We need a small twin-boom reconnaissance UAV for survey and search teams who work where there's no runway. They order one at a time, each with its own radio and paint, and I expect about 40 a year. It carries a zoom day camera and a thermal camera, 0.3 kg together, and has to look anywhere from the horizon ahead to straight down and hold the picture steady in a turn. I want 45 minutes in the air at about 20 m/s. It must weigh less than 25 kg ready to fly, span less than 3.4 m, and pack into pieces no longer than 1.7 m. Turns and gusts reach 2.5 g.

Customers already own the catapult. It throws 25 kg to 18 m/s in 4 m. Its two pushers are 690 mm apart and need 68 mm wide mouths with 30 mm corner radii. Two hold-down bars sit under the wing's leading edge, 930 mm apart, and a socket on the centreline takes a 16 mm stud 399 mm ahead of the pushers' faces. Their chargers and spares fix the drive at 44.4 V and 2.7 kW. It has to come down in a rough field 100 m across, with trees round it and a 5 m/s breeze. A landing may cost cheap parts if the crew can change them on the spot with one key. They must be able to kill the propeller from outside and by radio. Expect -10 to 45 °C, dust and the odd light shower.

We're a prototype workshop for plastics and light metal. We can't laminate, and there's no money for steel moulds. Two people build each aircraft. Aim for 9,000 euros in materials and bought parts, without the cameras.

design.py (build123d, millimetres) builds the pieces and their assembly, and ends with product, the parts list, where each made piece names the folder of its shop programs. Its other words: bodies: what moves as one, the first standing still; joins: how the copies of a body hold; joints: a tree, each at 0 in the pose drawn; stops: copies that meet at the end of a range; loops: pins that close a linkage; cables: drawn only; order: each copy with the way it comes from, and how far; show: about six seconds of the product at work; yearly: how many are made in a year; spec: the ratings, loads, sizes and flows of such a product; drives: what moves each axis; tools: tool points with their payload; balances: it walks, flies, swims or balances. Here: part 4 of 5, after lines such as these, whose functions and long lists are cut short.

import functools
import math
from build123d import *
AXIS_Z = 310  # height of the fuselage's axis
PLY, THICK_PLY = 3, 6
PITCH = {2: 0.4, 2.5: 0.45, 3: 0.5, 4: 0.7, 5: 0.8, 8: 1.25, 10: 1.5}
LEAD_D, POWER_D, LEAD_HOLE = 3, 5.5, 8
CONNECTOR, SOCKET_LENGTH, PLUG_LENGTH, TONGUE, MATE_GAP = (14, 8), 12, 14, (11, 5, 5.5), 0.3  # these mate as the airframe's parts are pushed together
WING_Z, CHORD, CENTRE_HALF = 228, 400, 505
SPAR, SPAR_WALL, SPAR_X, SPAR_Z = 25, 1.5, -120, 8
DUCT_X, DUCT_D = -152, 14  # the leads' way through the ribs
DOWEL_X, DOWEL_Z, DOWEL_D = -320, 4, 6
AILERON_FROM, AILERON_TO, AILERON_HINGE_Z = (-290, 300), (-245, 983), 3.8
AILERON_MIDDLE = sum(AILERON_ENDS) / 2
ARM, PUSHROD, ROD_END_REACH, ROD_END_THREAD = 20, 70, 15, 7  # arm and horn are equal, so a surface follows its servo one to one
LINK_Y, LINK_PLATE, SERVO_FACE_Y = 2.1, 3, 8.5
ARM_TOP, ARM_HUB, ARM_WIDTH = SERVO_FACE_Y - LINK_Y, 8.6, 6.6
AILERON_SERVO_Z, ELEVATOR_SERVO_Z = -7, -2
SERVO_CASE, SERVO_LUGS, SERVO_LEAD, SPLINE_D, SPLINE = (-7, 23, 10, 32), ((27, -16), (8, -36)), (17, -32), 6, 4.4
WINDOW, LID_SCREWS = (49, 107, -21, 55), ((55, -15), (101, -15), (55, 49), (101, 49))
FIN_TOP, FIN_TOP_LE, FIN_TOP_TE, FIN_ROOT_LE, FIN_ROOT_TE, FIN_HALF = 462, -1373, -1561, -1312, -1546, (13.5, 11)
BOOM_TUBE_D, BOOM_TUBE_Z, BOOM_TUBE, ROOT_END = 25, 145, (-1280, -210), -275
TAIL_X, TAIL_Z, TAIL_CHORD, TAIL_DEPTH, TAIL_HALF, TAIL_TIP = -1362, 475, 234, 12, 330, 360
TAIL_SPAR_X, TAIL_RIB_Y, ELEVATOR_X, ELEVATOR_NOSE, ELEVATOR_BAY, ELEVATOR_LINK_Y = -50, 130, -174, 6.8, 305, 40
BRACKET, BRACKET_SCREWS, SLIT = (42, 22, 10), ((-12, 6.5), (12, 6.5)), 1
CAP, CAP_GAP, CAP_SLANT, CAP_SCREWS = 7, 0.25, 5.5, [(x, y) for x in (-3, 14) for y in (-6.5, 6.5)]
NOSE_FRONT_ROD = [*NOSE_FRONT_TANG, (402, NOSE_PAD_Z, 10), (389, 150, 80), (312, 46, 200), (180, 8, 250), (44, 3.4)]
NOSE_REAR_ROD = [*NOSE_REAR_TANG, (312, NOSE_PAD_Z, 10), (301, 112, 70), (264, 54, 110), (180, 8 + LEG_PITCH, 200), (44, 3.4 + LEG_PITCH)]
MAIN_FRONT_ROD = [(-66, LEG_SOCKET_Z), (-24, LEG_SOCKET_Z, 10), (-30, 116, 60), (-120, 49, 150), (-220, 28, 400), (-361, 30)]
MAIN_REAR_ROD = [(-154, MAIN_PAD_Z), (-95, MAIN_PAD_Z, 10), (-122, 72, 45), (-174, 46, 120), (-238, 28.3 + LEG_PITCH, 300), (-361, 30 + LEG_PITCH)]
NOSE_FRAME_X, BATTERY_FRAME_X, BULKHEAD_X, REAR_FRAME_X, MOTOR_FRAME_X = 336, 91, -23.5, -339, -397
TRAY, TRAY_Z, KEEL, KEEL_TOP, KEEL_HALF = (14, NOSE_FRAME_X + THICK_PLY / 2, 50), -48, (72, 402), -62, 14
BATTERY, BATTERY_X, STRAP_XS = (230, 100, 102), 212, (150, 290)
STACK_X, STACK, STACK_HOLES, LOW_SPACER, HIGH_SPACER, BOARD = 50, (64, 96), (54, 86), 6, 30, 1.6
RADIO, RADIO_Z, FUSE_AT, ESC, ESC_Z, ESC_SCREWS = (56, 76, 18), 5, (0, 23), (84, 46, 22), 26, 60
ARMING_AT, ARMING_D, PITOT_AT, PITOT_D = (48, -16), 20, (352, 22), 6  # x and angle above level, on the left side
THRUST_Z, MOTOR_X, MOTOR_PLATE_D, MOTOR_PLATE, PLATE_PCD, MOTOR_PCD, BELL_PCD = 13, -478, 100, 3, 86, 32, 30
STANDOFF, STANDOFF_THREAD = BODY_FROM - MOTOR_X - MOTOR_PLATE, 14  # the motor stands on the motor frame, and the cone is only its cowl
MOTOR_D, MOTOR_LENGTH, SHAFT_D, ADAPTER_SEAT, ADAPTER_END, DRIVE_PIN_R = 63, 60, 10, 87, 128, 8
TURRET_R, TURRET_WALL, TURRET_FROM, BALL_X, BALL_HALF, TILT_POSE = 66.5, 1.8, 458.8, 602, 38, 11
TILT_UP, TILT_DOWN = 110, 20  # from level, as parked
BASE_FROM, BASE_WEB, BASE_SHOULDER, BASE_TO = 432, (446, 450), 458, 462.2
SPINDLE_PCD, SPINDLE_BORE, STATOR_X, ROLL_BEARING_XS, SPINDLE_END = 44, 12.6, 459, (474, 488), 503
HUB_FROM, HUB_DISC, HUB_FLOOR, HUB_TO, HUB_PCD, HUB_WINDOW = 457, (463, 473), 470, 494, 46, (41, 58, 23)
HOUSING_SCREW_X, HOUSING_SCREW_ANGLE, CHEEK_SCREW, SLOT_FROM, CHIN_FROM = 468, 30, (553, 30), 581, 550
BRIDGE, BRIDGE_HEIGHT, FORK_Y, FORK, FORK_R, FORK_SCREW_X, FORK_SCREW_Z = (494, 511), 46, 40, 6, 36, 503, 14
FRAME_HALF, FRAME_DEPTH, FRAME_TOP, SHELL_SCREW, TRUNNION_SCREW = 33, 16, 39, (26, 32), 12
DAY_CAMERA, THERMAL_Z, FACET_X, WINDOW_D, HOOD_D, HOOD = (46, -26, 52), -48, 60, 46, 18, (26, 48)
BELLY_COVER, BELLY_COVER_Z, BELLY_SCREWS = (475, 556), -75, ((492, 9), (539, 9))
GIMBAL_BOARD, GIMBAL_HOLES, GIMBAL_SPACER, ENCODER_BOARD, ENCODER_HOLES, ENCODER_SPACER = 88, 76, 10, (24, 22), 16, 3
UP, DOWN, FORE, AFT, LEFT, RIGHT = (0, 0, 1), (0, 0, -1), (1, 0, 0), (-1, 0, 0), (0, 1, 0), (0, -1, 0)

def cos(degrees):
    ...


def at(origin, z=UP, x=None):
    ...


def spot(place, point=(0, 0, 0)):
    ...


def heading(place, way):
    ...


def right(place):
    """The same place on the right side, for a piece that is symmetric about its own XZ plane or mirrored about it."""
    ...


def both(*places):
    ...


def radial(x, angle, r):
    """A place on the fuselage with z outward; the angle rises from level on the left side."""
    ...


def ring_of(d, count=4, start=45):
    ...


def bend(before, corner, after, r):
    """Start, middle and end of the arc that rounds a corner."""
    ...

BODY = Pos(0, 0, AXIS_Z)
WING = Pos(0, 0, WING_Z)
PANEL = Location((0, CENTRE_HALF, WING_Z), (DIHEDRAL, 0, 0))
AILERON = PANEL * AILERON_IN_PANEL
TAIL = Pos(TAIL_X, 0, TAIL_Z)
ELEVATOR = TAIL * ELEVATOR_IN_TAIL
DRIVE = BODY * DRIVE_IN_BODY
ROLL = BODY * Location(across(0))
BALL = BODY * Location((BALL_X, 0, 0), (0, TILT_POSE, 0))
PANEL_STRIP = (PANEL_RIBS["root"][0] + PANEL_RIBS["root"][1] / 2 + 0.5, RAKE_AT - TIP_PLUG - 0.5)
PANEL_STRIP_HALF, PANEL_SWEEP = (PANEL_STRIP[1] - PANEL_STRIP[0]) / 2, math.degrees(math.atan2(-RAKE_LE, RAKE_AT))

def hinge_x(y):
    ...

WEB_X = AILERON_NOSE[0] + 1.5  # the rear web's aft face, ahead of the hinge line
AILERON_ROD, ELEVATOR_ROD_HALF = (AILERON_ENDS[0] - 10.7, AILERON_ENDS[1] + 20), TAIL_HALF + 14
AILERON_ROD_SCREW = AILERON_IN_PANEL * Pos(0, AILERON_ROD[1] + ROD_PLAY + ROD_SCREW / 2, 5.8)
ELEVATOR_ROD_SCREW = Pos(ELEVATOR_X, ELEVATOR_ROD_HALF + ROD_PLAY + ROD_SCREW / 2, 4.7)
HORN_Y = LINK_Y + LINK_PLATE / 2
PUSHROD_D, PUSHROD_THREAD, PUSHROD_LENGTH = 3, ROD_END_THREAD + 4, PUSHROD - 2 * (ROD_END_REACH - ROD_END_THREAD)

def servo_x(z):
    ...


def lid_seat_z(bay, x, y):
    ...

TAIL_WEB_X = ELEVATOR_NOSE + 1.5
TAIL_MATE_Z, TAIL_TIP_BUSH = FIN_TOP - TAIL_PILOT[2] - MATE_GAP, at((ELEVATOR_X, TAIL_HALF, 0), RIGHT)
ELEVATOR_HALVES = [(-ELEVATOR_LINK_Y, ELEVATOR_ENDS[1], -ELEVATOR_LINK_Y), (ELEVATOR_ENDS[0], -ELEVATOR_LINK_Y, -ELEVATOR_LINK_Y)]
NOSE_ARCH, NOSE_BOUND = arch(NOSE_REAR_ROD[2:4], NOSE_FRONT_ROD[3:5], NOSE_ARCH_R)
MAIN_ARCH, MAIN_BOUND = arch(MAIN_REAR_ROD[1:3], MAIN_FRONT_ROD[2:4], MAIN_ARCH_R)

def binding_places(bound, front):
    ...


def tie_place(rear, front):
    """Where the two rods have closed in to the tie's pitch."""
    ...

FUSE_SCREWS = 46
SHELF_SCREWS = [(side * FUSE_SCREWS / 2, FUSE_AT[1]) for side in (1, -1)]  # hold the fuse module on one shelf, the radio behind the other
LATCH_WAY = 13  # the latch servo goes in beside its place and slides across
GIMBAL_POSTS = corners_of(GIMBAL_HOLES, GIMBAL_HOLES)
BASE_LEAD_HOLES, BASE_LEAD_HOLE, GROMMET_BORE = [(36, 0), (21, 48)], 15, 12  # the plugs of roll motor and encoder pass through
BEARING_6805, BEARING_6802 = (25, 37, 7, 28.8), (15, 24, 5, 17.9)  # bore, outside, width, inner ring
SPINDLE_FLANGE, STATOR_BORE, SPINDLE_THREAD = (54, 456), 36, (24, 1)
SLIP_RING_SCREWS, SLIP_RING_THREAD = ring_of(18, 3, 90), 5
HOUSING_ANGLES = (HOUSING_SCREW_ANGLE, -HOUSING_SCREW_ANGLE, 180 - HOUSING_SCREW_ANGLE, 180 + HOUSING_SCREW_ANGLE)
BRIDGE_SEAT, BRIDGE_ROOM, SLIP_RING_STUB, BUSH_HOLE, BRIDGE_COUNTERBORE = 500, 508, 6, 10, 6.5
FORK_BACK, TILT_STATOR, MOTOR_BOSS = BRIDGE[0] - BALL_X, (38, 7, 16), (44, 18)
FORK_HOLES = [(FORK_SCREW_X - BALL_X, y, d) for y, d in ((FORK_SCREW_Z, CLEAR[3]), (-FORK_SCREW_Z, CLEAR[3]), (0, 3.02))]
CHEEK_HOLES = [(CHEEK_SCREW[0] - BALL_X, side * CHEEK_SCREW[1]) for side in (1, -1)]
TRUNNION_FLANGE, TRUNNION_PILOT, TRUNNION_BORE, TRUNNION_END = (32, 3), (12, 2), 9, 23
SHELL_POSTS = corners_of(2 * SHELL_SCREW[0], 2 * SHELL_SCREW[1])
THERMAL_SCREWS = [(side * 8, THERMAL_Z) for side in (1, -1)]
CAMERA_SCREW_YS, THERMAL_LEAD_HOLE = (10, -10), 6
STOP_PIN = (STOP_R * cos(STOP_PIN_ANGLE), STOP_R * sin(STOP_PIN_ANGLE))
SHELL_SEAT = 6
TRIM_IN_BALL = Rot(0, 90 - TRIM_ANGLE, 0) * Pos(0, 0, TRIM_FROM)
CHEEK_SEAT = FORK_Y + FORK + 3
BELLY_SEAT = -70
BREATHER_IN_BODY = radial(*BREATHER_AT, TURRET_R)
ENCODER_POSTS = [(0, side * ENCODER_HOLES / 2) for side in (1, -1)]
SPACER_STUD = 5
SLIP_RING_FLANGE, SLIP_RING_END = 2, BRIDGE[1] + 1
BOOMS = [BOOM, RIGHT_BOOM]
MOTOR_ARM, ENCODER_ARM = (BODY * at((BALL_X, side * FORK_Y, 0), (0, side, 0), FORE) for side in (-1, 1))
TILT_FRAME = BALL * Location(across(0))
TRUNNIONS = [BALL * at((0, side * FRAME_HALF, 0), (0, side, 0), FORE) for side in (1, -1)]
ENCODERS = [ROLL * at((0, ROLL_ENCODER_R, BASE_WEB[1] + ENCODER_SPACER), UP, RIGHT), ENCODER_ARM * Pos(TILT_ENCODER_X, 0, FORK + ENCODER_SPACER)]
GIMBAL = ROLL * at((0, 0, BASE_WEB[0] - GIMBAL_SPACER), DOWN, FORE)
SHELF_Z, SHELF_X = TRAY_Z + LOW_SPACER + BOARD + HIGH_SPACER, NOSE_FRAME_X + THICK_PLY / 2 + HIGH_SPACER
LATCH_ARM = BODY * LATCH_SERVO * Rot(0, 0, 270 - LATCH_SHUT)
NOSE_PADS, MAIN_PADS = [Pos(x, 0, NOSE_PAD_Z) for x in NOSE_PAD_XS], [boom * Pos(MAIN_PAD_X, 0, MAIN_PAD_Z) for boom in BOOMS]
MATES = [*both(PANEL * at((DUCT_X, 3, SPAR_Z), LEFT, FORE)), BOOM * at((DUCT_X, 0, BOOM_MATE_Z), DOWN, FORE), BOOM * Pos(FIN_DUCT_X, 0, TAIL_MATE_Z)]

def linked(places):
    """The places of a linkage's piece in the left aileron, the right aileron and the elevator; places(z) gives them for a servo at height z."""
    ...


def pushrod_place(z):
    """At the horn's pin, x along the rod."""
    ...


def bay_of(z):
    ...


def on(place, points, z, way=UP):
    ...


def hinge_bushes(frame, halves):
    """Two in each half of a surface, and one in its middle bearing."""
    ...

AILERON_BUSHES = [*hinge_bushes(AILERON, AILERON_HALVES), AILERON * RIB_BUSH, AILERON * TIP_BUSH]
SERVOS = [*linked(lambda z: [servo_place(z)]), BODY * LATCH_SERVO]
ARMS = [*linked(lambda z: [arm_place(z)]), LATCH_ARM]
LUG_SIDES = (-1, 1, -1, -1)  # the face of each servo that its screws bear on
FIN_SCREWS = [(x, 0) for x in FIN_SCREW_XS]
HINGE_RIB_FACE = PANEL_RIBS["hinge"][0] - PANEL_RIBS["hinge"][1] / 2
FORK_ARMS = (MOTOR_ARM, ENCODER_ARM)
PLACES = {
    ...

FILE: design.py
    "Panel nose strip": both(PANEL * Rot(0, 0, PANEL_SWEEP) * Pos(0, sum(PANEL_STRIP) / 2 / cos(PANEL_SWEEP), 0)), "Panel dowel": both(PANEL * at((DOWEL_X, -13, DOWEL_Z), LEFT)),
    "Aileron web": [AILERON * Pos(WEB_X, 0, 0), right(AILERON * Pos(WEB_X + PLY, 0, 0)) * Rot(0, 0, 180)],
    "Aileron lug": both(AILERON * Pos(0, AILERON_MIDDLE, 0)), "Aileron rod": both(AILERON * at((0, AILERON_ROD[0], 0), LEFT)),
    "Rod stop": both(PANEL * Pos(hinge_x(HINGE_RIB_FACE), HINGE_RIB_FACE - PLY / 2, AILERON_HINGE_Z)), "Rod screw": [*both(PANEL * AILERON_ROD_SCREW), *both(TAIL * ELEVATOR_ROD_SCREW)],
    # servos and linkages: left aileron, right aileron, elevator, parachute latch
    "Servo case": SERVOS, "Servo output": ARMS, "Servo arm": ARMS, "Arm screw": [arm * Pos(0, 0, ARM_TOP) for arm in ARMS],
    "Servo screw": [servo * at((x, side, z), (0, side, 0)) for servo, side in zip(SERVOS, LUG_SIDES) for x, z in SERVO_LUGS],
    "Latch pin": [LATCH_ARM * Pos(ARM, 0, ARM_TOP)], "Arm pin": [arm * Pos(ARM, 0, ARM_TOP) for arm in ARMS[:3]],
    "Horn pin": linked(lambda z: [at((0, LINK_Y, -ARM), RIGHT)]), "Horn": linked(lambda z: [Pos(0, HORN_Y, 0)]),
    "Rod end": linked(lambda z: [pushrod_place(z), pushrod_place(z) * Pos(PUSHROD, 0, 0) * Rot(0, 0, 180)]),
    "Lock nut": linked(lambda z: [pushrod_place(z) * at((x, 0, 0), way) for x, way in ((ROD_END_REACH, FORE), (PUSHROD - ROD_END_REACH, AFT))]),
    "Pushrod": linked(lambda z: [pushrod_place(z) * at((ROD_END_REACH - ROD_END_THREAD, 0, 0), FORE)]),
    "Hinge bush": [*both(*AILERON_BUSHES), *hinge_bushes(ELEVATOR, ELEVATOR_HALVES), *both(TAIL * TAIL_TIP_BUSH)],
    "Lid screw": linked(lambda z: [at((x, y, lid_seat_z(bay_of(z), x, y) - 1.5), DOWN) for x, y in LID_SCREWS]),
    # booms and tail
    **dict.fromkeys(("Left boom shell", "Right boom shell", "Boom root", "Upper spine", "Lower spine", "Fin plug", "Fin spar", "Fin web", "Fin rib", "Heel skid"), BOOMS),
    "Boom tube": [boom * at((BOOM_TUBE[0], 0, BOOM_TUBE_Z), FORE) for boom in BOOMS],
    "Fin insert": [p for boom in BOOMS for p in on(boom, FIN_SCREWS, FIN_TOP)], "Tail screw": [p for boom in BOOMS for p in on(boom, FIN_SCREWS, TAIL_Z)],
    "Upper tail skin": [TAIL], "Lower tail skin": [TAIL], "Tail nose strip": [TAIL], "Tail spar": [TAIL * at((TAIL_SPAR_X, 0, 0), LEFT)], "Tail rib": both(TAIL * Pos(0, TAIL_RIB_Y, 0)),
    "Elevator web": [TAIL * Pos(ELEVATOR_X + TAIL_WEB_X, 0, 0)], "Elevator lug": [TAIL * Pos(ELEVATOR_X, 0, 0)], "Elevator rod": [TAIL * at((ELEVATOR_X, -ELEVATOR_ROD_HALF, 0), LEFT)],
    "Left elevator": [ELEVATOR], "Right elevator": [ELEVATOR], "Tail servo box": [ELEVATOR], "Tail servo lid": [ELEVATOR],
    # legs
    "Nose front rod": [Pos()], "Nose rear rod": [Pos()], "Nose arch": [Pos()], "Main front rod": BOOMS, "Main rear rod": BOOMS, "Main arch": BOOMS,
    "Binding": [*binding_places(NOSE_BOUND, NOSE_FRONT_ROD), *[boom * p for boom in BOOMS for p in binding_places(MAIN_BOUND, MAIN_FRONT_ROD)]],
    "Tie": [tie_place(NOSE_REAR_ROD, NOSE_FRONT_ROD), *[boom * tie_place(MAIN_REAR_ROD, MAIN_FRONT_ROD) for boom in BOOMS]],
    "Nose leg cap": NOSE_PADS, "Leg bracket": MAIN_PADS,
    **{name: [*[p for pad in NOSE_PADS for p in on(pad, CAP_SCREWS, nose, DOWN)], *[p for pad in MAIN_PADS for p in on(pad, BRACKET_SCREWS, main, DOWN)]]
       for name, nose, main in (("Leg insert", CAP_GAP, BRACKET[2] / 2), ("Leg screw", -CAP, -BRACKET[2] / 2))},
    # turret, roll axis
    "Turret base": [ROLL], "Roll spindle": [ROLL], "Roll hub": [ROLL], "Fork bridge": [ROLL],
    "Spindle screw": on(ROLL, ring_of(SPINDLE_PCD), BASE_WEB[0], DOWN), "Bridge screw": on(ROLL, ring_of(HUB_PCD), BRIDGE_SEAT),
    "Roll stator": [ROLL * Pos(0, 0, STATOR_X)], "Roll rotor": [ROLL * Pos(0, 0, HUB_FLOOR - 12)], "Roll magnet ring": [ROLL * Pos(0, 0, HUB_FROM)],
    "Roll bearing inner": [ROLL * Pos(0, 0, x) for x in ROLL_BEARING_XS], "Roll bearing outer": [ROLL * Pos(0, 0, x) for x in ROLL_BEARING_XS],
    **{name: [ROLL * Pos(0, 0, ROLL_BEARING_XS[0] + BEARING_6805[2])] for name in ("Outer spacer", "Inner spacer")}, "Grommet": on(ROLL, BASE_LEAD_HOLES, BASE_WEB[0]),
    "Ring nut": [ROLL * Pos(0, 0, ROLL_BEARING_XS[1] + BEARING_6805[2])], "Slip ring body": [ROLL * Pos(0, 0, SPINDLE_END)], "Slip ring rotor": [ROLL * Pos(0, 0, SPINDLE_END)],
    "Slip ring screw": on(ROLL, SLIP_RING_SCREWS, SPINDLE_END + SLIP_RING_FLANGE), "Drive bush": [ROLL * Pos(0, 0, BRIDGE_ROOM)],
    "Gimbal board": [GIMBAL], "Gimbal spacer": on(ROLL, GIMBAL_POSTS, BASE_WEB[0] - GIMBAL_SPACER), "Gimbal screw": on(GIMBAL, GIMBAL_POSTS, BOARD),
    "Encoder board": ENCODERS, "Encoder spacer": [p for board in ENCODERS for p in on(board, ENCODER_POSTS, -ENCODER_SPACER)], "Encoder screw": [p for board in ENCODERS for p in on(board, ENCODER_POSTS, BOARD)],
    "Left turret housing": [BODY], "Right turret housing": [BODY], "Belly cover": [BODY], "Breather": [BODY * BREATHER_IN_BODY],
    "Housing screw": [BODY * radial(HOUSING_SCREW_X, angle, TURRET_R) for angle in HOUSING_ANGLES],
    "Cheek screw": [p for arm in FORK_ARMS for p in on(arm, CHEEK_HOLES, CHEEK_SEAT - FORK_Y)],
    "Belly screw": on(BODY, [(x, side * y) for side in (1, -1) for x, y in BELLY_SCREWS], BELLY_SEAT + 1.5, DOWN),
    # turret, tilt axis
    "Motor arm": [MOTOR_ARM], "Encoder arm": [ENCODER_ARM], "Fork screw": [p for arm in FORK_ARMS for p in on(arm, [h[:2] for h in FORK_HOLES[:2]], FORK)],
    "Fork dowel": [arm * Pos(*FORK_HOLES[2][:2], -6) for arm in FORK_ARMS],
    "Tilt bearing inner": [arm * Pos(0, 0, 1) for arm in FORK_ARMS], "Tilt bearing outer": [arm * Pos(0, 0, 1) for arm in FORK_ARMS],
    "Tilt stator": [MOTOR_ARM * Pos(0, 0, TILT_STATOR[1])], "Tilt rotor": [MOTOR_ARM * Pos(0, 0, FORK)], "Tilt magnet ring": [ENCODER_ARM * Pos(0, 0, FORK)],
    "Tilt frame": [TILT_FRAME], "Trunnion": TRUNNIONS, "Cable sleeve": TRUNNIONS[:1], "Trunnion screw": [p for t in TRUNNIONS for p in on(t, [(0, TRUNNION_SCREW), (0, -TRUNNION_SCREW)], TRUNNION_FLANGE[1])],
    "Day camera": [TILT_FRAME], "Camera screw": [TILT_FRAME * at((x, FRAME_TOP, 0), LEFT) for x in CAMERA_SCREW_YS],
    "Thermal camera": [TILT_FRAME * Pos(0, THERMAL_Z, FRAME_DEPTH / 2)], "Thermal screw": on(TILT_FRAME, THERMAL_SCREWS, -FRAME_DEPTH / 2, DOWN),
    "Inertial sensor": [BALL * Pos(-17, 0, DAY_CAMERA[0] / 2)], "Ball front": [BALL], "Ball back": [BALL], "Trim weight": [BALL * TRIM_IN_BALL],
    "Ball screw": [*on(TILT_FRAME, SHELL_POSTS, FRAME_DEPTH / 2 + SHELL_SEAT), *on(TILT_FRAME, SHELL_POSTS, -FRAME_DEPTH / 2 - SHELL_SEAT, DOWN)],
    "Day window": [TILT_FRAME * Pos(0, 0, FACET_X - 2.2)], "Lens hood": [TILT_FRAME * Pos(0, THERMAL_Z, HOOD[0])], "Thermal window": [TILT_FRAME * Pos(0, THERMAL_Z, HOOD[1] - 2.5)],
    "Stop pin": [BALL * at((STOP_PIN[0], 7 - BALL_HALF, STOP_PIN[1]), RIGHT)],
}


def copies(name, piece):
    return [place * piece for place in PLACES[name]]


# ================================================================ lists for the product
def named(name, *numbers):
    return [f"{name}-{k}" for k in numbers or range(1, len(PLACES[name]) + 1)]


def every(*names):
    return [copy for name in names for copy in named(name)]


def place_of(copy):
    name, _, number = copy.rpartition("-")
    return PLACES[name][int(number) - 1]


def plain(vector):
    return [round(v, 5) for v in vector]


def made(material, finish, *names, **more):
    return {name: {"folder": name.lower().replace(" ", "_"), "material": material, "finish": finish, **more} for name in names}


def standard(size, *names):
    return {name: {"bought": size} for name in names}


def unit(title, material, finish, grams, threads=None):
    return {"bought": title, "material": material, "finish": finish, "grams": grams, **({"threads": threads} if threads else {})}


def thread(d, start, way, length, male=False, pitch=None):
    return {"male": male, "d": d, "pitch": pitch or PITCH[d], "from": list(start), "to": plain(Vector(*start) + Vector(way) * length)}


GREY, PALE, ALUMINIUM = "#6e7d8a paint", "#9a9c94 paint", "aluminium 6061-T6"
SERVO = "digital wing servo 10 x 30 x 35, steel gears, 8.4 V 2.5 A, 1.3 N m"
MOTOR = "brushless outrunner motor 63 x 60, 170 rpm/V, 44.4 V 2700 W, with Hall sensors"
ROLL_MOTOR = "frameless torque motor 69 x 36 x 12, 12 V 2 A, 0.6 N m peak"
TILT_MOTOR = "frameless torque motor 38 x 15 x 10, 12 V 1.5 A, 0.2 N m peak"
SLIP_RING = "capsule slip ring 12.5 mm, 24 ways 2 A"
PIN_THREAD = [thread(2.5, (0, 0, 0), DOWN, LINK_PLATE, male=True)]

PIECES = {
    **made("PC", GREY, "Fuselage tube", "Upper centre skin", "Lower centre skin", "Left upper skin", "Left lower skin", "Right upper skin", "Right lower skin",
           "Left boom shell", "Right boom shell", "Upper tail skin", "Lower tail skin"),
    **made("PA12", GREY, "Hatch", "Parachute lid", "Tail cone", "Spinner", "Air scoop", "Cooling scoop", "Lug fairing", "Left wing tip", "Right wing tip", "Left inner aileron", "Left outer aileron",
           "Right inner aileron", "Right outer aileron", "Left servo lid", "Right servo lid", "Tail servo lid", "Boom root", "Heel skid", "Left tail tip", "Right tail tip",
           "Left elevator", "Right elevator", "Left turret housing", "Right turret housing", "Belly cover", "Ball front", "Ball back"),
    **made("PA12", PALE, "Slot doubler"),
    **made("PA12", "grey plastic", "Keel", "Hatch frame", "Wing saddle", "Bulkhead", "Bolt rib", "Hook block", "Aileron lug", "Elevator lug", "Left servo box", "Right servo box", "Tail servo box",
           "Fin plug", "Fin rib", "Receiver seat"),
    **made("plywood", "birch", "Nose frame", "Battery frame", "Rear frame", "Motor frame", "Tray", "Shelf", "Centre rib", "End rib", "Root rib", "Left hinge rib", "Right hinge rib", "Middle rib", "Outer rib",
           "Aileron web", "Tail rib", "Elevator web", "Fin spar", "Fin web", "Upper spine", "Lower spine", "Rod stop"),
    **made("spruce", "spruce", "Sill", "Strut", "Centre nose strip", "Panel nose strip", "Tail nose strip"),
    **made("foam", "black foam", "Damping pad", "Rear hatch seal", "Front hatch seal", "Hatch arch seal"), **made("brass C360", "brass", "Trim weight"),
    **made(ALUMINIUM, "aluminium", "Centre spar", "Rear spar", "Panel spar", "Tail spar", "Boom tube", "Wing joiner", "Horn", "Leg bracket", "Nose leg cap", "Motor plate", "Propeller adapter", "Spinner backplate",
           "Turret base", "Roll spindle", "Roll hub", "Outer spacer", "Inner spacer", "Fork bridge", "Motor arm", "Encoder arm", "Tilt frame", "Trunnion"),
    **made(ALUMINIUM, GREY, "Nose collar", "Lock tab"),
    **made(ALUMINIUM, "black anodised aluminium", "Lens hood"),
    **made("stainless steel 304", "stainless steel", "Launch lug", "Lid pin", "Aileron rod", "Elevator rod", "Pushrod"),
    **made("stainless spring steel 301", "stainless steel", "Launch hook"),
    **made("stainless spring steel 301", "blackened steel", "Nose front rod", "Nose rear rod", "Nose arch", "Main front rod", "Main rear rod", "Main arch"),
    **made("FR4", "green", "Power board", "Gimbal board", "Encoder board"),
    **standard("ISO7380 M4x10", "Collar screw", "Hatch screw", "Motor screw"), **standard("ISO7380 M5x12", "Plate screw"), **standard("ISO7380 M3x12", "Frame screw"),
    **standard("ISO7380 M3x8", "Tray screw", "Shelf screw", "Fuse screw", "Radio screw", "Gimbal screw", "Housing screw", "Cheek screw", "Trunnion screw"),
    **standard("ISO7380 M2.5x6", "Arm screw"), **standard("ISO4762 M2x6", "Slip ring screw"), **standard("ISO4762 M2x8", "Encoder screw"), **standard("ISO4762 M2x20", "Thermal screw"),
    **standard("ISO4762 M3x10", "Adapter screw", "Spindle screw"), **standard("ISO4762 M3x12", "Controller screw", "Bridge screw", "Fork screw", "Ball screw"), **standard("ISO4762 M3x20", "Camera screw"),
    **standard("ISO4762 M4x16", "Cone screw", "Leg screw"), **standard("ISO4762 M4x20", "Tail screw"), **standard("ISO4762 M4x30", "Spinner screw"),
    **standard("ISO4762 M5x16", "Joiner bolt", "Standoff screw"), **standard("ISO4762 M6x35", "Wing bolt"), **standard("TAPPING 2.2x6.5", "Lid screw", "Servo screw", "Receiver screw"), **standard("TAPPING 2.2x9.5", "Belly screw", "Rod screw"),
    **standard("INSERT M4x8", "Hatch insert", "Cone insert", "Fin insert", "Leg insert"), **standard("INSERT M6x12", "Wing insert"),
    **standard("ISO7089 M6", "Wing washer"), **standard("ISO7089 M10", "Propeller washer"), **standard("ISO4032 M8", "Lug nut"), **standard("ISO7040 M10", "Propeller nut"),
    **standard("ISO7089 M3", "Tray washer", "Frame washer"), **standard("ISO7089 M5", "Standoff washer"), **standard("ISO7089 M4", "Cone washer"), **standard("ISO7089 M8", "Lug washer"), **standard("ISO4032 M3", "Lock nut"),
    **standard("ISO2338 3x12", "Fork dowel"), **standard("ISO2338 3x14", "Stop pin"), **standard("ISO2338 3x16", "Drive pin"), **standard("ISO2338 6x30", "Panel dowel"),
    **standard("BEARING 6805", "Roll bearing inner", "Roll bearing outer"), **standard("BEARING 6802", "Tilt bearing inner", "Tilt bearing outer"),
    "Battery": unit("lithium polymer battery 12S 44.4 V 14.5 Ah with protection board, thermistor and anti-spark XT90-S socket", "ABS", "#26303a plastic", 5000),
    "Backup battery": unit("lithium polymer battery 2S 7.4 V 0.8 Ah with balancing protection board and thermistor", "ABS", "#26303a plastic", 48),
    "Battery strap": unit("hook-and-loop strap 20 mm", "fabric", "red fabric", 8),
    "Parachute": unit("recovery parachute 25 kg, packed with sprung pilot chute", "fabric", "#d9641e fabric", 1300),
    "Autopilot": unit("autopilot 5 V 2.5 W with inertial sensors and barometer", "ABS", "#2b2b2b plastic", 70),
    "Fuse module": unit("two-pole power module 58 V with 80 A fuse, current and voltage sensor, and 5 A fused tap", "PA6-GF30", "black plastic", 60, [thread(3, (side * FUSE_SCREWS / 2, 0, 0), UP, 7) for side in (1, -1)]),
    "Radio": unit("data and video radio 12 V 8 W", "aluminium", "aluminium", 110, [thread(3, (x, y, 0), UP, 7) for x, y in SHELF_SCREWS]),
    "Satellite receiver": unit("flush GNSS receiver with aerial and compass 5 V", "ABS", "black plastic", 35),
    "Airspeed sensor": unit("differential pressure sensor 5 V", "ABS", "black plastic", 8),
    "Speed controller": unit("brushless motor controller 60 V 80 A with brake and propeller parking", "aluminium", "black anodised aluminium", 170, [thread(3, (side * ESC_SCREWS / 2, 0, 0), UP, 8) for side in (1, -1)]),
    "Arming socket": unit("anti-spark panel socket for arming plug 58 V 90 A, with a second pole of 5 A", "PA6-GF30", "black plastic", 18),
    "Arming plug": unit("arming plug 58 V 90 A, the motor's stop switch", "PA6-GF30", "red plastic", 10),
    "Pitot": unit("pitot-static probe 6 mm", "aluminium", "aluminium", 10),
    "Top aerial": unit("whip aerial 2.4 GHz, SMA", "stainless steel", "stainless steel", 6),
    "Low aerial": unit("whip aerial 400 MHz, SMA", "TPU", "black plastic", 18),
    "Lead socket": unit("keyed panel socket, 3 ways 5 A", "PA6", "black plastic", 2.5), "Lead plug": unit("keyed panel plug, 3 ways 5 A", "PA6", "black plastic", 3),
    "Hatch washer": unit("finishing washer 14 x 4.3 x 1", "PA6", "dark grey plastic", 0.2), "Breather": unit("push-in breather plug for a 10 mm hole", "TPE", "black rubber", 0.5),
    "Motor standoff": unit("hexagon spacer M5 x 75", "aluminium", "aluminium", 10, [thread(5, (0, 0, z), way, STANDOFF_THREAD) for z, way in ((0, UP), (STANDOFF, DOWN))]),
    "Low spacer": unit("hexagon spacer M3 x 6 with stud", "aluminium", "aluminium", 0.5, [thread(3, (0, 0, 0), UP, LOW_SPACER - 0.6), thread(3, (0, 0, LOW_SPACER), UP, SPACER_STUD + 1, True)]),
    "High spacer": unit("hexagon spacer M3 x 30", "aluminium", "aluminium", 1.6, [thread(3, (0, 0, 0), UP, HIGH_SPACER)]),
    "Gimbal spacer": unit("hexagon spacer M3 x 10 with stud", "aluminium", "aluminium", 0.7, [thread(3, (0, 0, 0), UP, GIMBAL_SPACER - 0.6), thread(3, (0, 0, GIMBAL_SPACER), UP, SPACER_STUD, True)]),
    "Encoder spacer": unit("spacer sleeve 4 x 2.2 x 3", "aluminium", "aluminium", 0.1),
    "Motor stator": unit(MOTOR, "steel", "copper", 390, [thread(4, (x, y, 0), UP, 7) for x, y in ring_of(MOTOR_PCD)]),
    "Motor rotor": unit(MOTOR, "steel", "black anodised aluminium", 290, [thread(3, (x, y, MOTOR_LENGTH), DOWN, 8) for x, y in ring_of(BELL_PCD)]),
    "Propeller": unit("carbon pusher propeller 20 x 12 in", "PA6-GF30", "black plastic", 120),
    "Servo case": unit(SERVO, "aluminium", "black anodised aluminium", 31),
    "Servo output": unit(SERVO, "steel", "steel", 3, [thread(2.5, (0, 0, SPLINE), DOWN, 5)]),
    "Servo arm": unit("servo arm 20 mm, 25 teeth", "aluminium", "red anodised aluminium", 2, [thread(2.5, (ARM, 0, ARM_TOP), DOWN, LINK_PLATE)]),
    "Arm pin": unit("shoulder screw 3 x 4.2, M2.5", "stainless steel", "stainless steel", 0.5, PIN_THREAD),
    "Horn pin": unit("shoulder screw 3 x 4.2, M2.5", "stainless steel", "stainless steel", 0.5, PIN_THREAD),
    "Latch pin": unit("shoulder screw 3 x 8, M2.5", "stainless steel", "stainless steel", 0.7, PIN_THREAD),
    "Hinge bush": unit("plain bush 3 x 4.5 x 5, self-lubricating", "PA6", "black plastic", 0.1),
    "Rod end": unit("rod end M3, eye 3", "brass", "brass", 1.6, [thread(3, (ROD_END_REACH, 0, 0), AFT, ROD_END_THREAD + 1.5)]),
    "Binding": unit("aramid cord 1 mm, wound", "twine", "black fabric", 0.5), "Tie": unit("aramid cord 1 mm, wound", "twine", "black fabric", 0.3),
    "Roll stator": unit(ROLL_MOTOR, "steel", "copper", 95), "Roll rotor": unit(ROLL_MOTOR, "steel", "steel", 60),
    "Tilt stator": unit(TILT_MOTOR, "steel", "copper", 38), "Tilt rotor": unit(TILT_MOTOR, "steel", "steel", 16),
    "Roll magnet ring": unit("encoder magnet ring 81 x 75 x 6, bonded NdFeB 0.68 T, 28 poles on its face", "steel", "dark grey plastic", 26),
    "Tilt magnet ring": unit("encoder magnet ring 21 x 15 x 9, sintered NdFeB N35SH, magnetised across its diameter", "steel", "dark grey plastic", 11),
    "Grommet": unit("grommet for a 15 mm hole, bore 12", "rubber NBR", "black rubber", 0.5), "Drive bush": unit("grommet for a 10 mm hole, bore 6", "silicone", "black rubber", 0.3),
    "Cable sleeve": unit("nylon sleeve 9 x 7 x 26", "PA6", "white plastic", 0.7),
    "Ring nut": unit("slotted round nut M24 x 1", "steel", "steel", 13, [thread(SPINDLE_THREAD[0], (0, 0, 2.5), UP, 5, pitch=SPINDLE_THREAD[1])]),
    "Slip ring body": unit(SLIP_RING, "PA6", "black plastic", 9), "Slip ring rotor": unit(SLIP_RING, "PA6", "black plastic", 2),
    "Day camera": unit("zoom block camera 10x, 12 V 3.5 W", "aluminium", "black anodised aluminium", 210, [thread(3, (x, DAY_CAMERA[0] / 2, 0), RIGHT, 6) for x in CAMERA_SCREW_YS]),
    "Thermal camera": unit("thermal camera core 640 x 512 with lens and interface, 12 V 1 W", "aluminium", "black anodised aluminium", 30, [thread(2, (x, 0, 0), UP, 6) for x, _ in THERMAL_SCREWS]),
    "Inertial sensor": unit("inertial sensor module 3.3 V", "FR4", "#1d4f91 plastic", 3),
    "Day window": unit("optical window 46 x 2", "glass", "clear", 8), "Thermal window": unit("germanium window 16 x 1.5", "glass", "black plastic", 2),
}
PIECES["Pushrod"]["threads"] = [thread(PUSHROD_D, (0, 0, z), way, PUSHROD_THREAD, True) for z, way in ((0, UP), (PUSHROD_LENGTH, DOWN))]

# ---- what moves as one
SURFACES = {"left aileron": every("Left inner aileron", "Left outer aileron"), "right aileron": every("Right inner aileron", "Right outer aileron"), "elevator": every("Left elevator", "Right elevator")}
BODIES = {
    "airframe": named("Fuselage tube"),
    "propeller": every("Motor rotor", "Propeller adapter", "Adapter screw", "Drive pin", "Spinner backplate", "Propeller", "Propeller washer", "Propeller nut", "Spinner", "Spinner screw"),
    "turret": [*every("Roll hub", "Roll rotor", "Roll magnet ring", "Roll bearing outer", "Outer spacer", "Slip ring rotor", "Drive bush", "Fork bridge", "Bridge screw", "Motor arm", "Encoder arm", "Fork dowel", "Fork screw",
                      "Tilt bearing outer", "Tilt stator", "Left turret housing", "Right turret housing", "Housing screw", "Cheek screw", "Belly cover", "Belly screw", "Breather"),
               *named("Encoder board", 2), *named("Encoder spacer", 3, 4), *named("Encoder screw", 3, 4)],
    "ball": every("Tilt frame", "Trunnion", "Cable sleeve", "Trunnion screw", "Tilt bearing inner", "Tilt rotor", "Tilt magnet ring", "Day camera", "Camera screw", "Thermal camera", "Thermal screw", "Inertial sensor",
                  "Ball front", "Ball back", "Trim weight", "Ball screw", "Day window", "Lens hood", "Thermal window", "Stop pin"),
    "latch": ["Servo output-4", "Servo arm-4", "Arm screw-4", "Latch pin-1"], "lid": named("Parachute lid"),
}


def hinge(name, parent, moves, place, way, travel=None, **more):
    return {"name": name, "type": "hinge", "on": parent, "moves": moves, "at": plain(place.position), "axis": plain(heading(place, way)), **({"range": list(travel)} if travel else {}), **more}


def servo_drive(joint, k):
    return {"joint": joint, "by": [f"Servo case-{k}", f"Servo output-{k}"], "rated": 1.0, "peak": 1.3, "speed": 400}


# Unlatched, the lid is thrown open by the pilot chute's spring, which is inside the bought pack and not drawn
JOINTS = [
    hinge("propeller", "airframe", "propeller", DRIVE * Pos(0, 0, MOTOR_LENGTH / 2), UP),
    hinge("turret roll", "airframe", "turret", ROLL * Pos(0, 0, ROLL_BEARING_XS[1]), UP),
    hinge("turret tilt", "turret", "ball", BALL, RIGHT, (TILT_POSE - TILT_DOWN, TILT_POSE + TILT_UP)),
    hinge("parachute latch", "airframe", "latch", SERVOS[3], UP, (0, 90)),
    hinge("parachute lid", "airframe", "lid", PLACES["Lid pin"][0], DOWN, (0, 85), after={"parachute latch": 90}, holds_by=["Latch pin-1", "Parachute lid-1"]),
]
DRIVES = [
    {"joint": "propeller", "by": ["Motor stator-1", "Motor rotor-1"], "rated": 2.6, "peak": 3.7, "speed": 42000},
    {"joint": "turret roll", "by": ["Roll stator-1", "Roll rotor-1"], "rated": 0.3, "peak": 0.6, "speed": 120},
    {"joint": "turret tilt", "by": ["Tilt stator-1", "Tilt rotor-1"], "rated": 0.1, "peak": 0.2, "speed": 120},
    servo_drive("parachute latch", 4),
]
LOOPS, BUSHES = [], {k: range(7 * k - 6, 7 * k + 1) for k in (1, 2, 3)}
for k, (surface, halves) in enumerate(SURFACES.items(), 1):
    swing, frame = 25 if surface == "elevator" else 20, (AILERON, right(AILERON), ELEVATOR)[k - 1]
    BODIES |= {f"{surface} arm": [f"{name}-{k}" for name in ("Servo output", "Servo arm", "Arm screw", "Arm pin")],
               f"{surface} rod": [f"Pushrod-{k}", *named("Rod end", 2 * k - 1, 2 * k), *named("Lock nut", 2 * k - 1, 2 * k)], surface: [*halves, f"Horn-{k}", f"Horn pin-{k}", *named("Hinge bush", *BUSHES[k][:4])]}
    way = DOWN if k != 2 else UP  # along the surface's y: a positive turn raises its trailing edge
    JOINTS += [hinge(surface, "airframe", f"{surface} arm", ARMS[k - 1], way, (-swing, swing)),
               hinge(f"{surface} rod", f"{surface} arm", f"{surface} rod", PLACES["Arm pin"][k - 1] * Pos(0, 0, LINK_Y), way),
               hinge(f"{surface} hinge", "airframe", surface, frame, LEFT)]
    LOOPS.append({"between": [f"{surface} rod", surface], "at": plain(spot(frame, (0, 0, -ARM))), "axis": plain(heading(frame, LEFT))})
    DRIVES.append(servo_drive(surface, k))


# ---- joins
def joined(kind, first, *others):
    return [[first, other, kind] for other in others]


def paired(kind, firsts, seconds):
    return [[a, b, kind] for a, b in zip(firsts, seconds)]


FRAMES = every("Nose frame", "Hatch frame", "Battery frame", "Rear frame", "Motor frame")
CENTRE_RIBS = every("Bolt rib", "Centre rib", "End rib")
PANEL_RIB_COPIES = {side: [f"Root rib-{k}", f"{side} hinge rib-1", f"Middle rib-{k}", f"Outer rib-{k}"] for k, side in enumerate(("Left", "Right"), 1)}
# Every machine screw and nut is fitted with thread locker, and the propeller's nut has a nylon ring
# Of an aerial only the jack is bonded and the whip screws on
JOINS = [
    *joined("glue", "Fuselage tube-1", *FRAMES, *every("Keel", "Wing saddle", "Bulkhead", "Sill", "Strut", "Nose collar", "Lug fairing", "Cooling scoop", "Arming socket", "Pitot", "Top aerial")),
    *paired("glue", named("Sill"), named("Rear hatch seal")), *paired("glue", named("Sill"), named("Front hatch seal")), *joined("glue", "Nose frame-1", "Hatch arch seal-1"),
    *joined("glue", "Tray-1", *FRAMES[:3]), *joined("glue", "Nose collar-1", "Air scoop-1"), *joined("glue", "Tail cone-1", "Low aerial-1", "Lid pin-1"),
    *joined("glue", "Damping pad-1", "Shelf-1", "Autopilot-1"), *joined("glue", "Shelf-2", "Airspeed sensor-1"), *joined("glue", "Bulkhead-1", *named("Strut"), "Wing saddle-1", "Backup battery-1"),
    *joined("press", "Arming socket-1", "Arming plug-1"), *joined("press", "Tail cone-1", *named("Cone insert")), *joined("rests", "Parachute-1", "Wing saddle-1"),
    *[join for strap in named("Battery strap") for join in joined("tie", strap, "Battery-1", "Tray-1")],
    *joined("press", "Hatch frame-1", *named("Hatch insert", 1, 2)), *joined("press", "Bulkhead-1", *named("Hatch insert", 3, 4)), *joined("press", "Wing saddle-1", *named("Wing insert", 1, 2, 3, 4)),
    *joined("press", "Keel-1", *named("Leg insert", *range(1, 9))), *joined("press", "Propeller adapter-1", "Drive pin-1"),
    *[join for part in every("Centre spar", "Rear spar", "Upper centre skin", "Lower centre skin") for join in joined("glue", part, *CENTRE_RIBS)],
    *joined("glue", "Lower centre skin-1", "Upper centre skin-1", *every("Slot doubler", "Hook block", "Centre nose strip")),
    *joined("glue", "Upper centre skin-1", *every("Hook block", "Centre nose strip", "Receiver seat")), *joined("glue", "Centre spar-1", *named("Hook block")), *paired("glue", named("Hook block"), named("Launch hook")),
    *paired("glue", named("Slot doubler"), named("Bolt rib", 2, 4)), *paired("glue", named("Lead socket"), [*named("End rib"), "Bolt rib-2", "Fin rib-1"]),
    *paired("glue", named("Lead plug"), [*named("Root rib"), "Boom root-1", "Left tail tip-1"]), *joined("glue", "Tail nose strip-1", "Upper tail skin-1", "Lower tail skin-1"),
    *[join for part in every("Tail spar", "Upper tail skin", "Lower tail skin") for join in joined("glue", part, *every("Tail rib", "Left tail tip", "Right tail tip"))],
    *joined("glue", "Lower tail skin-1", "Upper tail skin-1", "Tail servo box-1"), *joined("glue", "Elevator web-1", *every("Tail rib", "Elevator lug")),
    *joined("glue", "Left elevator-1", "Right elevator-1", "Horn-3"),
    *paired("press", named("Servo output"), named("Servo arm")),
    *joined("glue", "Roll spindle-1", "Roll stator-1"), *joined("press", "Right turret housing-1", "Breather-1"),
    *joined("glue", "Roll hub-1", "Roll rotor-1", "Roll magnet ring-1"), *joined("press", "Roll hub-1", *named("Roll bearing outer")), *joined("press", "Drive bush-1", "Slip ring rotor-1"),
    *joined("press", "Fork bridge-1", *named("Fork dowel")), *paired("glue", every("Motor arm", "Encoder arm"), named("Tilt bearing outer")), *joined("glue", "Motor arm-1", "Tilt stator-1"),
    *paired("press", named("Trunnion", 2, 1), named("Tilt bearing inner")), *paired("glue", named("Trunnion", 2, 1), every("Tilt rotor", "Tilt magnet ring")),
    *joined("glue", "Ball front-1", "Day window-1", "Lens hood-1"), *joined("glue", "Trunnion-1", "Cable sleeve-1"), *joined("glue", "Lens hood-1", "Thermal window-1"), *joined("glue", "Day camera-1", "Inertial sensor-1"), *joined("glue", "Ball back-1", "Stop pin-1", "Trim weight-1"),
    *paired("clamp", named("Leg bracket"), named("Main rear rod")),
]
BUSHED = [[*[half for half in halves for _ in (1, 2)], *bearings] for halves, bearings in zip(SURFACES.values(), (
    ("Aileron lug-1", "Left hinge rib-1", "Left wing tip-1"), ("Aileron lug-2", "Right hinge rib-1", "Right wing tip-1"), ("Elevator lug-1", "Left tail tip-1", "Right tail tip-1")))]
BUSH_CARRIERS = dict(zip(named("Hinge bush"), sum(BUSHED, [])))
JOINS += paired("glue", BUSH_CARRIERS.values(), BUSH_CARRIERS)
LEGS = [every("Nose rear rod", "Nose front rod", "Nose arch"), *[[f"Main {part}-{k}" for part in ("rear rod", "front rod", "arch")] for k in (1, 2)]]
for k, (rear, front, bow) in enumerate(LEGS):
    for binding, rods in zip([*named("Binding", 3 * k + 1, 3 * k + 2, 3 * k + 3), f"Tie-{k + 1}"], ((rear, bow), (front, bow), (rear, front), (rear, front))):
        JOINS += joined("tie", binding, *rods)
for k, side in enumerate(("Left", "Right"), 1):
    ribs = PANEL_RIB_COPIES[side]
    for part in (f"Panel spar-{k}", f"{side} upper skin-1", f"{side} lower skin-1"):
        JOINS += joined("glue", part, *ribs, f"{side} wing tip-1")
    JOINS += [*joined("glue", f"{side} lower skin-1", f"{side} upper skin-1", f"{side} servo box-1", f"Aileron web-{k}"), *joined("glue", ribs[0], f"Panel dowel-{k}"),
              *joined("glue", f"Aileron web-{k}", f"Aileron lug-{k}"), *joined("glue", ribs[1], f"Rod stop-{k}"),
              *joined("glue", f"{side} inner aileron-1", f"{side} outer aileron-1", f"Horn-{k}"), *joined("glue", f"Left boom shell-{k}", f"Right boom shell-{k}"),
              *joined("glue", f"Panel nose strip-{k}", f"{side} upper skin-1", f"{side} lower skin-1"), *joined("glue", f"Fin spar-{k}", f"Fin plug-{k}"),
              *joined("press", f"Boom root-{k}", *named("Wing insert", 2 * k + 3, 2 * k + 4), *named("Leg insert", 2 * k + 7, 2 * k + 8)),
              *joined("press", f"Fin rib-{k}", *named("Fin insert", 2 * k - 1, 2 * k))]
    for part in ("Boom tube", "Left boom shell", "Right boom shell"):
        JOINS += joined("glue", f"{part}-{k}", f"Boom root-{k}", f"Fin plug-{k}")
    for shell in ("Left boom shell", "Right boom shell"):
        JOINS += joined("glue", f"{shell}-{k}", *[f"{part}-{k}" for part in ("Upper spine", "Lower spine", "Fin spar", "Fin web", "Fin rib", "Heel skid")])


# ---- order of assembly
def first(*copies_):
    return [{"put": list(copies_)}]


def put(copies_, way, travel):
    """One step a copy."""
    return [{"put": [copy], "from": plain(Vector(way)), "travel": travel} for copy in ([copies_] if isinstance(copies_, str) else copies_)]


def together(copies_, way, travel):
    return [{"put": copies_, "from": plain(Vector(way)), "travel": travel}]


def driven(name, *numbers, travel=40):
    """Screws, inserts, nuts and pins come along their own z; those of one direction go in one step."""
    steps = {}
    for copy in named(name, *numbers):
        steps.setdefault(tuple(plain(heading(place_of(copy), UP))), []).append(copy)
    return [step for way, group_ in steps.items() for step in together(group_, way, travel)]


def wound(copies_):
    return [{"put": [copy], "in_place": "wound"} for copy in copies_]


def group(name, way, travel, *steps):
    """Built aside, then put as one."""
    return [{"group": name, "steps": [step for part in steps for step in part]}, *put(f"@{name}", way, travel)]

def bushed(copy, way, travel):
    """A piece takes its hinge bushes first."""
    return group(f"bushed {copy}", way, travel, first(copy), *[put(bush, heading(place_of(bush), UP), 10) for bush, carrier in BUSH_CARRIERS.items() if carrier == copy])


def armed_servo(k):
    return [*first(f"Servo case-{k}", f"Servo output-{k}"), *put(f"Servo arm-{k}", heading(ARMS[k - 1], UP), 10), *driven("Arm screw", k, travel=10)]


def control_steps(k, frame, outboard, lid):
    """Servo, pushrod and lid of a surface that already hangs on its hinge."""
    down, along = heading(frame, DOWN), heading(PLACES["Rod end"][2 * k - 2], FORE)
    return [*group(f"servo {k}", down, 40, armed_servo(k)), *driven("Servo screw", 2 * k - 1, 2 * k, travel=25),
            *group(f"pushrod {k}", -outboard, 20, first(f"Pushrod-{k}"), *[put([f"Lock nut-{n}", f"Rod end-{n}"], way, 14) for n, way in ((2 * k - 1, -along), (2 * k, along))]),
            *driven("Arm pin", k, travel=12), *driven("Horn pin", k, travel=12), *put(lid, down, 40), *driven("Lid screw", *range(4 * k - 3, 4 * k + 1), travel=12)]


def panel_steps(k, side):
    panel, frame = (PANEL, AILERON) if k == 1 else (right(PANEL), right(AILERON))
    out, up, hinge_way, aft = heading(panel, (0, 3 - 2 * k, 0)), heading(panel, UP), heading(frame, (0, 3 - 2 * k, 0)), heading(frame, AFT)
    return [*group(f"{side} panel", out, 130, first(f"Panel spar-{k}"), put(PANEL_RIB_COPIES[side], out, 880), driven("Hinge bush", BUSHES[k][5], travel=10),
                   put([f"Panel dowel-{k}", f"Rod stop-{k}", f"Lead plug-{k}"], -out, 30),
                   put(f"Panel nose strip-{k}", FORE, 20), put(f"Aileron web-{k}", aft, 120), bushed(f"Aileron lug-{k}", aft, 20), put(f"{side} lower skin-1", -up, 60), put(f"{side} servo box-1", up, 60), put(f"{side} upper skin-1", up, 60),
                   bushed(f"{side} wing tip-1", out, 30),
                   group(f"{side} aileron", aft, 120, first(f"{side} inner aileron-1"), driven("Hinge bush", *BUSHES[k][:2], travel=10), bushed(f"{side} outer aileron-1", hinge_way, 15), put(f"Horn-{k}", -up, 20)),
                   put(f"Aileron rod-{k}", hinge_way, 780), driven("Rod screw", k), control_steps(k, frame, hinge_way, f"{side} servo lid-1")),
            *driven("Joiner bolt", 2 * k)]


def boom_steps(k):
    left = lambda copy: [copy] * (k == 1)  # only the left boom carries a lead
    return [*group(f"boom {k}", DOWN, 80, first(f"Boom tube-{k}"),
                   group(f"boom root {k}", FORE, 90, first(f"Boom root-{k}"), driven("Wing insert", 2 * k + 3, 2 * k + 4), driven("Leg insert", 2 * k + 7, 2 * k + 8), put(left("Lead plug-3"), UP, 30)),
                   put(f"Fin plug-{k}", AFT, 70), put(f"Right boom shell-{k}", RIGHT, 50), put([f"{part}-{k}" for part in ("Upper spine", "Lower spine", "Fin spar", "Fin web")], LEFT, 40),
                   group(f"fin rib {k}", LEFT, 40, first(f"Fin rib-{k}"), driven("Fin insert", 2 * k - 1, 2 * k), put(left("Lead socket-4"), UP, 30)),
                   put(f"Left boom shell-{k}", LEFT, 50), put(f"Heel skid-{k}", DOWN, 20)),
            *driven("Wing washer", 2 * k + 3, 2 * k + 4), *driven("Wing bolt", 2 * k + 3, 2 * k + 4, travel=60)]


def leg_steps(k, way):
    rear, front, bow = LEGS[k]
    return group(f"leg {k + 1}", way, 60, first(front), put([rear, bow], LEFT, 20), put([f"Leg bracket-{k}"] * (k > 0), AFT, 50),
                 wound([*named("Binding", 3 * k + 1, 3 * k + 2, 3 * k + 3), f"Tie-{k + 1}"]))


SIGHT, BALL_UP = heading(BALL, FORE), heading(BALL, UP)
ORDER = [
    *first("Fuselage tube-1"),
    {"group": "keel", "steps": [*first("Keel-1"), *driven("Leg insert", *range(1, 9))]}, {"put": ["@keel"], "path": [[0, 0, 12], [-90, 0, 0], [0, 0, 180]]},
    *put(["Lug fairing-1", "Launch lug-1"], DOWN, 40), *driven("Lug washer"), *driven("Lug nut"), *put("Nose collar-1", FORE, 40),
    *group("inner frame", AFT, 830, first("Tray-1"), put(FRAMES[2::-1], FORE, 330), put("Sill-1", LEFT, 20), put("Sill-2", RIGHT, 20), put(named("Strut"), AFT, 30),
           group("bulkhead", AFT, 430, first("Bulkhead-1"), driven("Hatch insert", 3, 4)), group("saddle", DOWN, 60, first("Wing saddle-1"), driven("Wing insert", 1, 2, 3, 4)),
           put("Rear frame-1", AFT, 90), driven("Hatch insert", 1, 2), driven("Low spacer"), driven("Tray washer", travel=12), driven("Tray screw", travel=12),
           driven("High spacer", 5, 6, 7, 8), driven("Frame washer", travel=15), driven("Frame screw", travel=15)),
    *put("Speed controller-1", AFT, 70), *driven("Controller screw"), {"put": ["Backup battery-1"], "path": [[45, 0, 0], [0, 0, 130]]}, *put("Power board-1", UP, 130), *driven("High spacer", 1, 2, 3, 4),
    *group("avionics shelf", UP, 100, first("Shelf-1"), put(every("Fuse module", "Damping pad", "Autopilot"), UP, 20), driven("Fuse screw")),
    *group("radio shelf", FORE, 110, first("Shelf-2"), put("Radio-1", AFT, 20), driven("Radio screw"), put("Airspeed sensor-1", FORE, 20)), *driven("Shelf screw"),
    {"put": ["Hatch arch seal-1"], "path": [[-3.4, 0, 0], [0, 0, 130]]}, *put(every("Rear hatch seal", "Front hatch seal"), UP, 130),
    *driven("Arming socket"), *driven("Pitot"), *driven("Top aerial"), *put("Air scoop-1", DOWN, 20), *driven("Cooling scoop"),
    *group("drive", AFT, 40, first("Motor frame-1"), driven("Motor standoff"), driven("Standoff washer"), driven("Standoff screw"),
           group("motor", AFT, 30, first("Motor stator-1", "Motor rotor-1"), put("Motor plate-1", FORE, 20), driven("Motor screw"), put("Propeller adapter-1", AFT, 20), driven("Adapter screw", travel=70), driven("Drive pin", travel=50)),
           driven("Plate screw", travel=70), group("tail cone", AFT, 220, first("Tail cone-1"), driven("Cone insert"), put("Low aerial-1", DOWN, 20)), driven("Cone washer"), driven("Cone screw")),
    *group("centre wing", DOWN, 70, first("Centre spar-1"), put(["Bolt rib-1", "Centre rib-1", "Bolt rib-2"], LEFT, 500), put(["Bolt rib-3", "Centre rib-2", "Bolt rib-4"], RIGHT, 500),
           *[[*group(f"hook {k}", way, 60, first(f"Hook block-{k}"), put(f"Launch hook-{k}", LEFT, 20)), *put(f"End rib-{k}", way, 30)] for k, way in ((1, LEFT), (2, RIGHT))],
           put("Rear spar-1", LEFT, 1020), driven("Lead socket", 1, 2, 3), put("Centre nose strip-1", FORE, 30), [{"put": ["Lower centre skin-1"], "path": [[0, 0, -17], [-30, 0, 0], [0, 0, -40]]}],
           group("upper skin", UP, 60, first("Upper centre skin-1"), put("Receiver seat-1", DOWN, 30)), put(named("Slot doubler"), DOWN, 50), driven("Satellite receiver"), driven("Receiver screw"),
           put("Wing joiner-1", LEFT, 130), put("Wing joiner-2", RIGHT, 130), driven("Joiner bolt", 1, 3)),
    *driven("Wing washer", 1, 2, 3, 4), *driven("Wing bolt", 1, 2, 3, 4, travel=60), *boom_steps(1), *boom_steps(2),
    *group("tailplane", UP, 30, first("Tail spar-1"), put("Tail rib-1", LEFT, 230), put("Tail rib-2", RIGHT, 230), put("Elevator web-1", AFT, 30), bushed("Elevator lug-1", AFT, 30), put("Tail nose strip-1", FORE, 20),
           put("Lower tail skin-1", DOWN, 30), put(["Tail servo box-1", "Upper tail skin-1"], UP, 40), bushed("Left tail tip-1", LEFT, 30), bushed("Right tail tip-1", RIGHT, 30), put("Lead plug-4", DOWN, 20),
           group("elevator", AFT, 80, first("Left elevator-1"), driven("Hinge bush", *BUSHES[3][:2], travel=10), bushed("Right elevator-1", RIGHT, 15), put("Horn-3", DOWN, 20)),
           put("Elevator rod-1", LEFT, 730), driven("Rod screw", 3, 4),
           control_steps(3, ELEVATOR, Vector(LEFT), "Tail servo lid-1")),
    *driven("Tail screw"), *panel_steps(1, "Left"), *panel_steps(2, "Right"),
    *leg_steps(0, DOWN), *put(named("Nose leg cap"), DOWN, 12), *leg_steps(1, FORE), *leg_steps(2, FORE), *driven("Leg screw", travel=18),
    *group("turret", FORE, 50, first("Turret base-1"), put(named("Grommet"), AFT, 10), put("Roll spindle-1", FORE, 20), driven("Spindle screw"), put("Roll stator-1", FORE, 60),
           driven("Encoder spacer", 1, 2), put("Encoder board-1", FORE, 60), driven("Encoder screw", 1, 2),
           group("roll hub", FORE, 60, first("Roll hub-1"), put(["Roll rotor-1", "Roll magnet ring-1"], AFT, 20), together(["Roll bearing outer-1", "Roll bearing inner-1"], FORE, 30),
                 put(every("Outer spacer", "Inner spacer"), FORE, 30), together(["Roll bearing outer-2", "Roll bearing inner-2"], FORE, 30)),
           put("Ring nut-1", FORE, 20), together(every("Slip ring body", "Slip ring rotor"), FORE, 40), driven("Slip ring screw"),
           group("bridge", FORE, 30, first("Fork bridge-1"), put("Drive bush-1", AFT, 20)), driven("Bridge screw"), driven("Fork dowel"),
           group("motor arm", RIGHT, 30, first("Motor arm-1"), together(["Tilt bearing outer-1", "Tilt bearing inner-1"], RIGHT, 30), put("Tilt stator-1", RIGHT, 30)), driven("Fork screw", 1, 2),
           group("ball", LEFT, 130, first("Tilt frame-1"), put(["Day camera-1", "Thermal camera-1"], SIGHT, 50), driven("Camera screw"), driven("Thermal screw"), put("Inertial sensor-1", BALL_UP, 30),
                 driven("Trunnion"), driven("Cable sleeve"), driven("Trunnion screw"), put("Ball front-1", SIGHT, 70),
                 group("ball back", -SIGHT, 70, first("Ball back-1"), put("Trim weight-1", -heading(BALL * TRIM_IN_BALL, UP), 50)), driven("Ball screw", travel=60),
                 put(every("Day window", "Lens hood", "Thermal window"), SIGHT, 40), driven("Stop pin")),
           group("encoder arm", LEFT, 30, first("Encoder arm-1"), together(["Tilt bearing outer-2", "Tilt bearing inner-2"], LEFT, 30)), driven("Fork screw", 3, 4),
           driven("Tilt rotor"), driven("Tilt magnet ring"), driven("Encoder spacer", 3, 4), put("Encoder board-2", LEFT, 30), driven("Encoder screw", 3, 4),
           put("Left turret housing-1", LEFT, 80), put("Right turret housing-1", RIGHT, 80), driven("Housing screw"), driven("Cheek screw"), put("Belly cover-1", DOWN, 20), driven("Belly screw"), driven("Breather"),
           put(named("Gimbal spacer"), AFT, 30), put("Gimbal board-1", AFT, 30), driven("Gimbal screw")),
    *driven("Lock tab"), *driven("Collar screw"), *put("Parachute-1", UP, 150),
    *put("Parachute lid-1", UP, 60), *driven("Lid pin", travel=80),
    {"group": "latch", "steps": [*armed_servo(4), *driven("Latch pin", travel=12)]}, {"put": ["@latch"], "path": [[0, LATCH_WAY, 0], [25, 0, 0], [0, 0, 80]]},
    *driven("Servo screw", 7, 8, travel=12), *put("Battery-1", UP, 150), *wound(named("Battery strap")), *put("Hatch-1", UP, 100), *driven("Hatch washer"), *driven("Hatch screw"),
    *put(every("Spinner backplate", "Propeller", "Propeller washer", "Propeller nut", "Spinner"), AFT, 60), *driven("Spinner screw", travel=80), *driven("Arming plug"),
]


# ---- cables
def cable(d, finish, *stretches):
    """Stretches are (body, frame, corner, corner, ...); each corner is rounded to a little over three diameters."""
    corners = [(body, spot(frame, p)) for body, frame, *points in stretches for p in points]
    through = [[corners[0][0], plain(corners[0][1]), plain((corners[1][1] - corners[0][1]).normalized())]]
    for (_, a), (body, b), (_, c) in zip(corners, corners[1:], corners[2:]):
        if (b - a).get_angle(c - b) < 0.5:
            through.append([body, plain(b), plain((c - b).normalized())])
            continue
        start, _, end = bend(a, b, c, 3.15 * d)
        through += [[body, plain(start), plain((b - a).normalized())], [body, plain(end), plain((c - b).normalized())]]
    through.append([corners[-1][0], plain(corners[-1][1]), plain((corners[-1][1] - corners[-2][1]).normalized())])
    return {"d": d, "finish": finish, "through": through}


def inside(d, finish, *points):
    return cable(d, finish, ("airframe", BODY, *points))


# where the plugs stand on the boards
POWER_PLUGS = {"latch": (-27, 28), "tail": (-27, 13), "left aileron": (-27, -2), "right aileron": (-27, -17), "autopilot": (27, -12),
               "backup": (-16, 42.5), "backup switch": (-5.5, 42.5), "battery": (9, 42), "radio": (-13, -42.5), "turret": (8, -42)}
GIMBAL_PLUGS = {"supply": (-21, -37), "roll encoder": (2, -37), "video": (22, -37), "roll motor": (24, 18), "slip ring": (-12, 27), "cameras": (12, 35)}
BOARD_TOP, OVER_BOARD = TRAY_Z + LOW_SPACER + BOARD, TRAY_Z + 23
WIRE, RED, BLACK, COAX, CORD = "#3a3a3a rubber", "red rubber", "black rubber", "#b08d57 plastic", "#d8c46a fabric"


def from_power(plug, height=OVER_BOARD):
    x, y = POWER_PLUGS[plug]
    return (STACK_X + x, y, BOARD_TOP), (STACK_X + x, y, height)


def on_gimbal(plug, away):
    """A point off a plug of the gimbal board, and the plug, in the fuselage's frame."""
    return [tuple(spot(BODY.inverse() * GIMBAL, (*GIMBAL_PLUGS[plug], z))) for z in (away, BOARD)]


def at_socket(k, away):
    return "airframe", MATES[k - 1], (0, 0, -SOCKET_LENGTH - away), (0, 0, -SOCKET_LENGTH)


def from_plug(k, away):
    return "airframe", MATES[k - 1], (0, 0, MATE_GAP + PLUG_LENGTH), (0, 0, MATE_GAP + PLUG_LENGTH + away)


def into_wing(start, x, y):
    """From the avionics down ahead of the wing, through the slot in its skin, and over the spar to the ribs' duct."""
    over_spar = SPAR_Z + 18.5
    return ("airframe", BODY, *start, (3, y, WING_Z - AXIS_Z + over_spar)), ("airframe", WING, (x, y, over_spar), (x, y + math.copysign(16, y), SPAR_Z))


def servo_lead(plug, x, y):
    return into_wing([*from_power(plug), (3, POWER_PLUGS[plug][1], OVER_BOARD)], x, y)


def aileron_leads(k, side, sign):
    frame, panel = (AILERON, PANEL) if sign > 0 else (right(AILERON), right(PANEL))
    lead_x = servo_x(AILERON_SERVO_Z) + SERVO_LEAD[0]
    return [cable(LEAD_D, WIRE, *servo_lead(f"{side} aileron", DUCT_X - 4, sign * 3), ("airframe", WING, (DUCT_X - 4, sign * 400, SPAR_Z)), at_socket(k, 14)),
            cable(LEAD_D, WIRE, from_plug(k, 8), ("airframe", panel, (DUCT_X, sign * 452, SPAR_Z)),
                  ("airframe", frame, (lead_x, sign * 90, AILERON_SERVO_Z), (lead_x, sign * (SERVO_FACE_Y - SERVO_LEAD[1]), AILERON_SERVO_Z)))]


def into_ball(d, start, z, *points):
    """From the slip ring's rotor round the left arm, and through its trunnion."""
    return cable(d, WIRE, ("turret", BODY, (SLIP_RING_END, *start), (523, start[0], z), (527, 60, z), (BALL_X, 60, z)), ("ball", BALL, (0, 26.5, z), *points))


ESC_X, ESC_BACK = (REAR_FRAME_X - THICK_PLY / 2 - ESC[2] * share for share in (0.5, 1))
BATTERY_BACK, FUSE_TOP, PILOT_TOP = BATTERY_X - BATTERY[0] / 2, SHELF_Z + PLY + 18, SHELF_Z + PLY + 24
RADIO_X, RADIO_SIDE, RADIO_TOP, RADIO_FOOT = SHELF_X - RADIO[2] / 2, -RADIO[1] / 2, RADIO_Z + RADIO[0] / 2, RADIO_Z - RADIO[0] / 2
ELEVATOR_LEAD_X, SLIP_RING_BACK = servo_x(ELEVATOR_SERVO_Z) + SERVO_LEAD[0], SPINDLE_END - 26
# A lead of several cores (supply, return and signal) is one cable, and so is the pitot's twin hose; the parachute's bridle and the lid's lanyard are listed here too
CABLES = [
    # battery to power module, both poles; plus by the arming socket, and minus, to the speed controller; phases and Hall sensors to the motor
    *[inside(POWER_D, colour, (BATTERY_BACK, y, 36), (70, y, 36), (70, y, FUSE_TOP)) for colour, y in ((RED, 29), (BLACK, 17))],
    inside(POWER_D, RED, (30, 29, FUSE_TOP), (30, 29, 34), (48, 65, 34), (48, 65, -8.2)),
    inside(POWER_D, RED, (ARMING_AT[0] - ARMING_D / 2, 68.5, -19), (ESC_X, 68.5, -19), (ESC_X, 30, -19), (ESC_X, 30, ESC_Z - ESC[1] / 2)),
    inside(POWER_D, BLACK, (21, 17, 2), (2, 17, 2), (2, 68, -12.5), (ESC_X, 68, -12.5), (ESC_X, 65, ESC_Z), (ESC_X, ESC[0] / 2, ESC_Z)),
    *[inside(4, colour, (ESC_BACK, 12 * n, 30), (-400, 12 * n, 30), (-445, 4.6 * n, THRUST_Z + 27.4), (MOTOR_X - 4, 4.6 * n, THRUST_Z + 27.4)) for n, colour in ((-1, RED), (0, BLACK), (1, "yellow rubber"))],
    inside(2, WIRE, (ESC_BACK, 0, 10), (-400, 0, 10), (-445, 0, THRUST_Z - 26.2), (MOTOR_X - 4, 0, THRUST_Z - 26.2)),
    # the power module's tap to the power board, both poles, and its sensor to the autopilot
    *[inside(2.5, colour, (x, 36, FUSE_TOP - 8), (x, 54, FUSE_TOP - 8), (x, 54, -19), (x, 42, -32), (x, 42, BOARD_TOP)) for colour, x in ((RED, 57), (BLACK, 61))],
    inside(2, WIRE, (50, 17, FUSE_TOP), (50, 17, 28), (50, -4, 28), (50, -4, PILOT_TOP)),
